Builders of switch-mode power supplies wind their own transformers on stock coil formers. For flyback converters, the transformer must also store the energy of each switching cycle. They need one half of an E-shaped transformer core to pair with the ordinary stock half of size E 70/33/32 (IEC 63093-8).

The builder slides a wound former over the centre leg, brings the halves together until their outer legs touch, and straps or glues the pair. Converters run at 25 kHz, indoors, in still air up to 40 °C. The core may reach 100 °C.

The maker presses, fires and grinds powder parts. Its fired sizes stray by up to 1%, and its wheels can take no more than 0.5 mm in all off a fired face.

| Need | Target or limit |
|---|---|
| Yearly volume | 200,000 halves |
| Stock half | Outer contact faces 70.5 mm over the outsides, 48.75 mm apart, 31.6 mm deep; all three legs end level |
| Stock former | Bore 22 x 32 mm; needs at least 48.0 mm between outer legs and 21.9 mm of window height in each half |
| Height of the half, for stock straps | 32.7 to 33.2 mm |
| Energy passed by a pair each cycle | At least 26 mJ (650 W at 25 kHz) |
| Inductance factor with the stock half | 500 to 750 nH per turn squared |
| Spread of that factor between pieces | Within 10% of the mean |
| Core loss of one half at 200 mT peak sine, 25 kHz, 100 °C | At most 9 W |
| Squeeze across the outer leg ends in handling | 350 N without cracking |

# The design

**What the converter and the stock parts fix**

1. **The contact faces copy the stock half.** The half is 70.5 mm long and 31.6 mm deep, with 48.75 mm between the outer legs. Each outer leg is therefore (70.5 − 48.75) / 2 = 10.875 mm wide. The free choices are the material, the centre leg, the back, and how the pair stores energy.

2. **The working flux density is 300 mT.** A manganese-zinc power ferrite saturates near 410 mT at 100 °C, so this leaves about a quarter in hand when hot.

**A material that can follow 25 kHz**

3. **Solid manganese-zinc ferrite, not laminated steel.** Even 0.1 mm silicon steel loses about 0.9 W/cm³ to eddy currents at 200 mT and 25 kHz (π²B²d²f²/6ρ, with ρ = 0.45 µΩm). In this half's 53 cm³ that is about 49 W, against a limit of 9 W. Ferrite's resistive grain boundaries keep eddy currents small in a solid block. Its estimated loss is 7.7 W a half, still to be tested.

**Filling the former's bore**

4. **The centre leg is 21.65 x 31.6 mm.** With 1% firing growth it reaches 21.87 x 31.92 mm and still enters the 22 x 32 mm bore. Its 684 mm² fills 97% of the bore.

   A square leg, 21.65 mm each way, would suit a compact winding. It has only 469 mm². With the gap chosen below, it would store about 23 mJ and give about 425 nH, missing both targets. It would also break the constant section that pressing wants.

5. **The back is 10.7 mm thick.** Flux splits equally from the centre leg, so each side of the back needs about half the leg's width, 10.8 mm. The height limit and the former's window leave at most 33.2 − 21.9 = 11.3 mm, before any firing scatter. A height of 32.95 mm and a window of 22.25 mm give 10.7 mm and keep both sizes inside their limits.

   The flux sections are then 684 mm² in the centre leg, 676 mm² in the two sides of the back and 687 mm² in the two outer legs. None is a serious bottleneck.

**Where the energy is stored**

6. **One gap, in the centre leg.** Spacers of 0.75 mm under all the legs would give the same total gap. They would add loose pieces and put stray field outside the winding, and the outer legs would no longer touch. Shortening only the centre leg keeps the gap inside the coil and lets the outer legs set it.

7. **The gap is 1.5 mm, held to 1.45 to 1.55 mm.** Allowing for fringing, the gap's area is about (21.65 + 1.5) x (31.6 + 1.5) = 766 mm². The ferrite path, about 150 mm at a relative permeability of 2,000, adds the equivalent of 0.075 mm of air. Together they give about 608 nH. The 500 to 750 nH band allows gaps from about 1.2 to 1.9 mm, so 1.5 mm sits near the middle.

   At 300 mT the flux is 0.3 T x 684 mm² = 205 µWb. The stored energy is flux² / (2 x 608 nH) = 35 mJ.

**Keeping a brittle piece whole**

8. **Back corners have a 3.5 mm radius.** They resist chipping and let a strap run round. The section across each corner is still about 14.1 mm, so the radius does not throttle the flux. The back keeps 63.5 mm of flat length to stand on or cool through.

9. **The four window roots have a 0.8 mm radius.** Sharp roots would start cracks in the pressed piece. A 1 mm radius would catch a sharp-edged former, which may sit only 0.35 mm off the back.

10. **The back needs no extra thickness for handling.** A 350 N squeeze at the leg ends acts 27.6 mm from the middle of the back: 350 x 27.6 / (31.6 x 10.7² / 6) = 16 MPa. That is a third of the material's tensile strength of about 48 MPa.

**Pressing and grinding the gap**

11. **Dry pressing along the depth.** At 200,000 a year a carbide die is justified. Along the depth the piece is one constant E section, so two punches fill and press it evenly, with no draft. Pressing along the legs would put a 10.7 mm back beside 32.95 mm legs in one stroke and need separate punch levels.

12. **The die makes three level legs, and the centre leg is cut back green.** The wheels can remove only 0.5 mm after firing, so they cannot grind a 1.5 mm gap from level legs. The green cut is the gap plus its shrinkage, about 1.76 mm at 15%. The same die can then make level halves and other gaps.

13. **All three leg ends leave the kiln with 0.4 mm of grinding stock.** Firing scatter on the centre leg's height is about 0.32 mm, or 21% of the gap. Leaving that end as fired would break the 10% spread limit. A blank 1% tall is 33.68 mm high, and taking off 0.5 mm brings it to 33.18 mm, just inside the limit.

**Making the half**

1. Mix and calcine the oxides, mill with binder and spray dry.
2. Press the E section, with the die enlarged for shrinkage.
3. Cut the centre leg back while green.
4. Burn out the binder, sinter near 1,300 °C in controlled oxygen, and cool in nitrogen.
5. Sort the blanks by height, then rest each piece on its flat back. Grind both outer ends in one pass, coplanar within 0.02 mm.
6. In the same holding, grind the centre end with a wheel that fits between the outer legs.
7. Wash, dry, measure the inductance factor and pack in trays. The faces stay bare, since a coat would add to the gap.

**Assembly by the transformer builder**

The half is one piece with no bought parts. The former, stock half, winding and strap are the builder's.

1. Wind and insulate the former.
2. Clean the ground faces.
3. Slide the former over the centre leg.
4. Bring in the stock half until the outer legs meet.
5. Measure the inductance, then strap or glue the pair.

**Check against the brief**

| Target | Verdict |
|---|---|
| 200,000 a year | To be tested: pressing suits the volume, but the green cut's rate is unproven |
| Stock half | Met: the contact faces match at nominal size, and 1% firing scatter moves their edges by at most about 0.35 mm |
| Former | Bore, span and window met on the flat faces: leg at most 21.87 x 31.92 mm, span at least 48.26 mm, window about 22.1 mm or more. Fit at the roots open: a sharp-edged former can touch at the firing limits, so the root radius or the former's edge must change |
| Height 32.7 to 33.2 mm | 32.95 mm nominal, inside the limits; the tallest blank comes down to 33.18 mm, only 0.02 mm inside, so the full range is to be tested |
| 26 mJ a cycle | Met by calculation: 35 mJ, about 33 mJ at the worst sizes |
| 500 to 750 nH | 608 nH calculated; to be tested |
| Spread within 10% | About 8% if gap (3%), area (2%), permeability (1.3%) and face misfit (1.4%) all add; to be tested |
| Loss at most 9 W | 7.7 W estimated; to be tested |
| 350 N squeeze | 16 MPa calculated; to be tested |

**Weak spots and open points**

- A centred, sharp-edged former that fills its 21.9 mm of height clears the root radii by only about 0.03 mm at nominal sizes. At the firing limits it can touch and hold the outer legs apart. This stays open: before release the root radius must come down to about 0.4 mm, or the former's maker must confirm a relieved edge.
- The tallest blanks use the whole 0.5 mm grinding allowance, and the shortest may lose only about 0.3 mm before they fall under 32.7 mm. No single grinding height suits both, so blanks must be sorted by height first.
- The centre leg has no support across the gap, so clamp force belongs over the outer legs. Force on the middle bends the back.
- The 200 mT sine is a test point, not a continuous duty. Two halves losing 15.4 W, at an estimated 5.5 K/W, would rise about 85 K before any winding loss. In 40 °C air that is about 125 °C, over the 100 °C allowed. The core loss at the flux swing of the 650 W duty, and the temperature with the winding's heat added, must be worked out before release and then tested.
- Ferrite may break if dropped.

design.py (build123d, millimetres) builds the pieces and their assembly, and ends with product, the parts list, where each made piece names the folder of its shop programs. Its other words: bodies: what moves as one, the first standing still; order: each copy with the way it comes from, and how far; part_of: the larger machine; yearly: how many are made in a year; spec: the ratings, loads, sizes and flows of such a product; tools: tool points with their payload.

FILE: design.py
"""Gapped ferrite core half E 70/33/32, standing on its back."""
from build123d import *

LENGTH = 70.5
HEIGHT = 32.95  # 32.7 to 33.2, to the ground ends of the outer legs, which meet the other half

# The centre leg and the windows take the stock E 70/33/32 coil former
CENTRE_LEG = 21.65
DEPTH = 31.6
SPAN = 48.75
WINDOW_HEIGHT = 22.25
BACK = HEIGHT - WINDOW_HEIGHT

GAP = 1.5
CORNER_R = 3.5
ROOT_R = 0.8

STANDING = (Align.CENTER, Align.MIN)


def make_core(height=HEIGHT):
    """One E section through the whole depth, along which it is pressed."""
    leg = height - BACK
    with BuildPart() as core:
        with BuildSketch(Plane.XZ) as section:
            Rectangle(LENGTH, height, align=STANDING)
            # Two winding windows, with the centre leg between them
            with Locations((0, BACK)):
                Rectangle(SPAN, leg, align=STANDING, mode=Mode.SUBTRACT)
                Rectangle(CENTRE_LEG, leg - GAP, align=STANDING)
            # Window roots and back corners are rounded against cracks and chips
            roots = section.vertices().group_by(Axis.Y)[1]
            fillet(roots, ROOT_R)
            corners = section.vertices().group_by(Axis.Y)[0]
            fillet(corners, CORNER_R)
        extrude(amount=DEPTH / 2, both=True)
    return core.part


if __name__ == "__main__":
    assembly = Compound(children=[
        Location((0, 0, 0)) * make_core(),  # Core-1
    ])

product = {
    "name": "Gapped ferrite E core half",
    "yearly": 200000,
    "part_of": "switch-mode power transformer",
    "pieces": {
        "Core": {"folder": "core", "material": "ceramic ferrite MnZn", "finish": "#383838 ceramic"},
    },
    "bodies": {"core": ["Core-1"]},
    "order": [{"put": ["Core-1"]}],
    # Volts, amps and insulation are set by the winding that the core is given
    "spec": {
        "size": [LENGTH, DEPTH, HEIGHT],
        "grams": 255,
        "mates": [
            ["Core-1", "E 70/33/32 coil former", [0, 0, BACK], [0, 0, 1]],
            ["Core-1", "E 70/33/32 ungapped half", [0, 0, HEIGHT], [0, 0, 1]],
        ],
        "swap": {"pull": [0, 0, -1], "grip": "Core-1", "live": False, "tools": True},
        "hz": 25000,
        "watts_lost": 7.7,  # one half at the test point, 200 mT and 100 C; estimated
        "cooling": "AN",
        "ip": 0,
    },
}
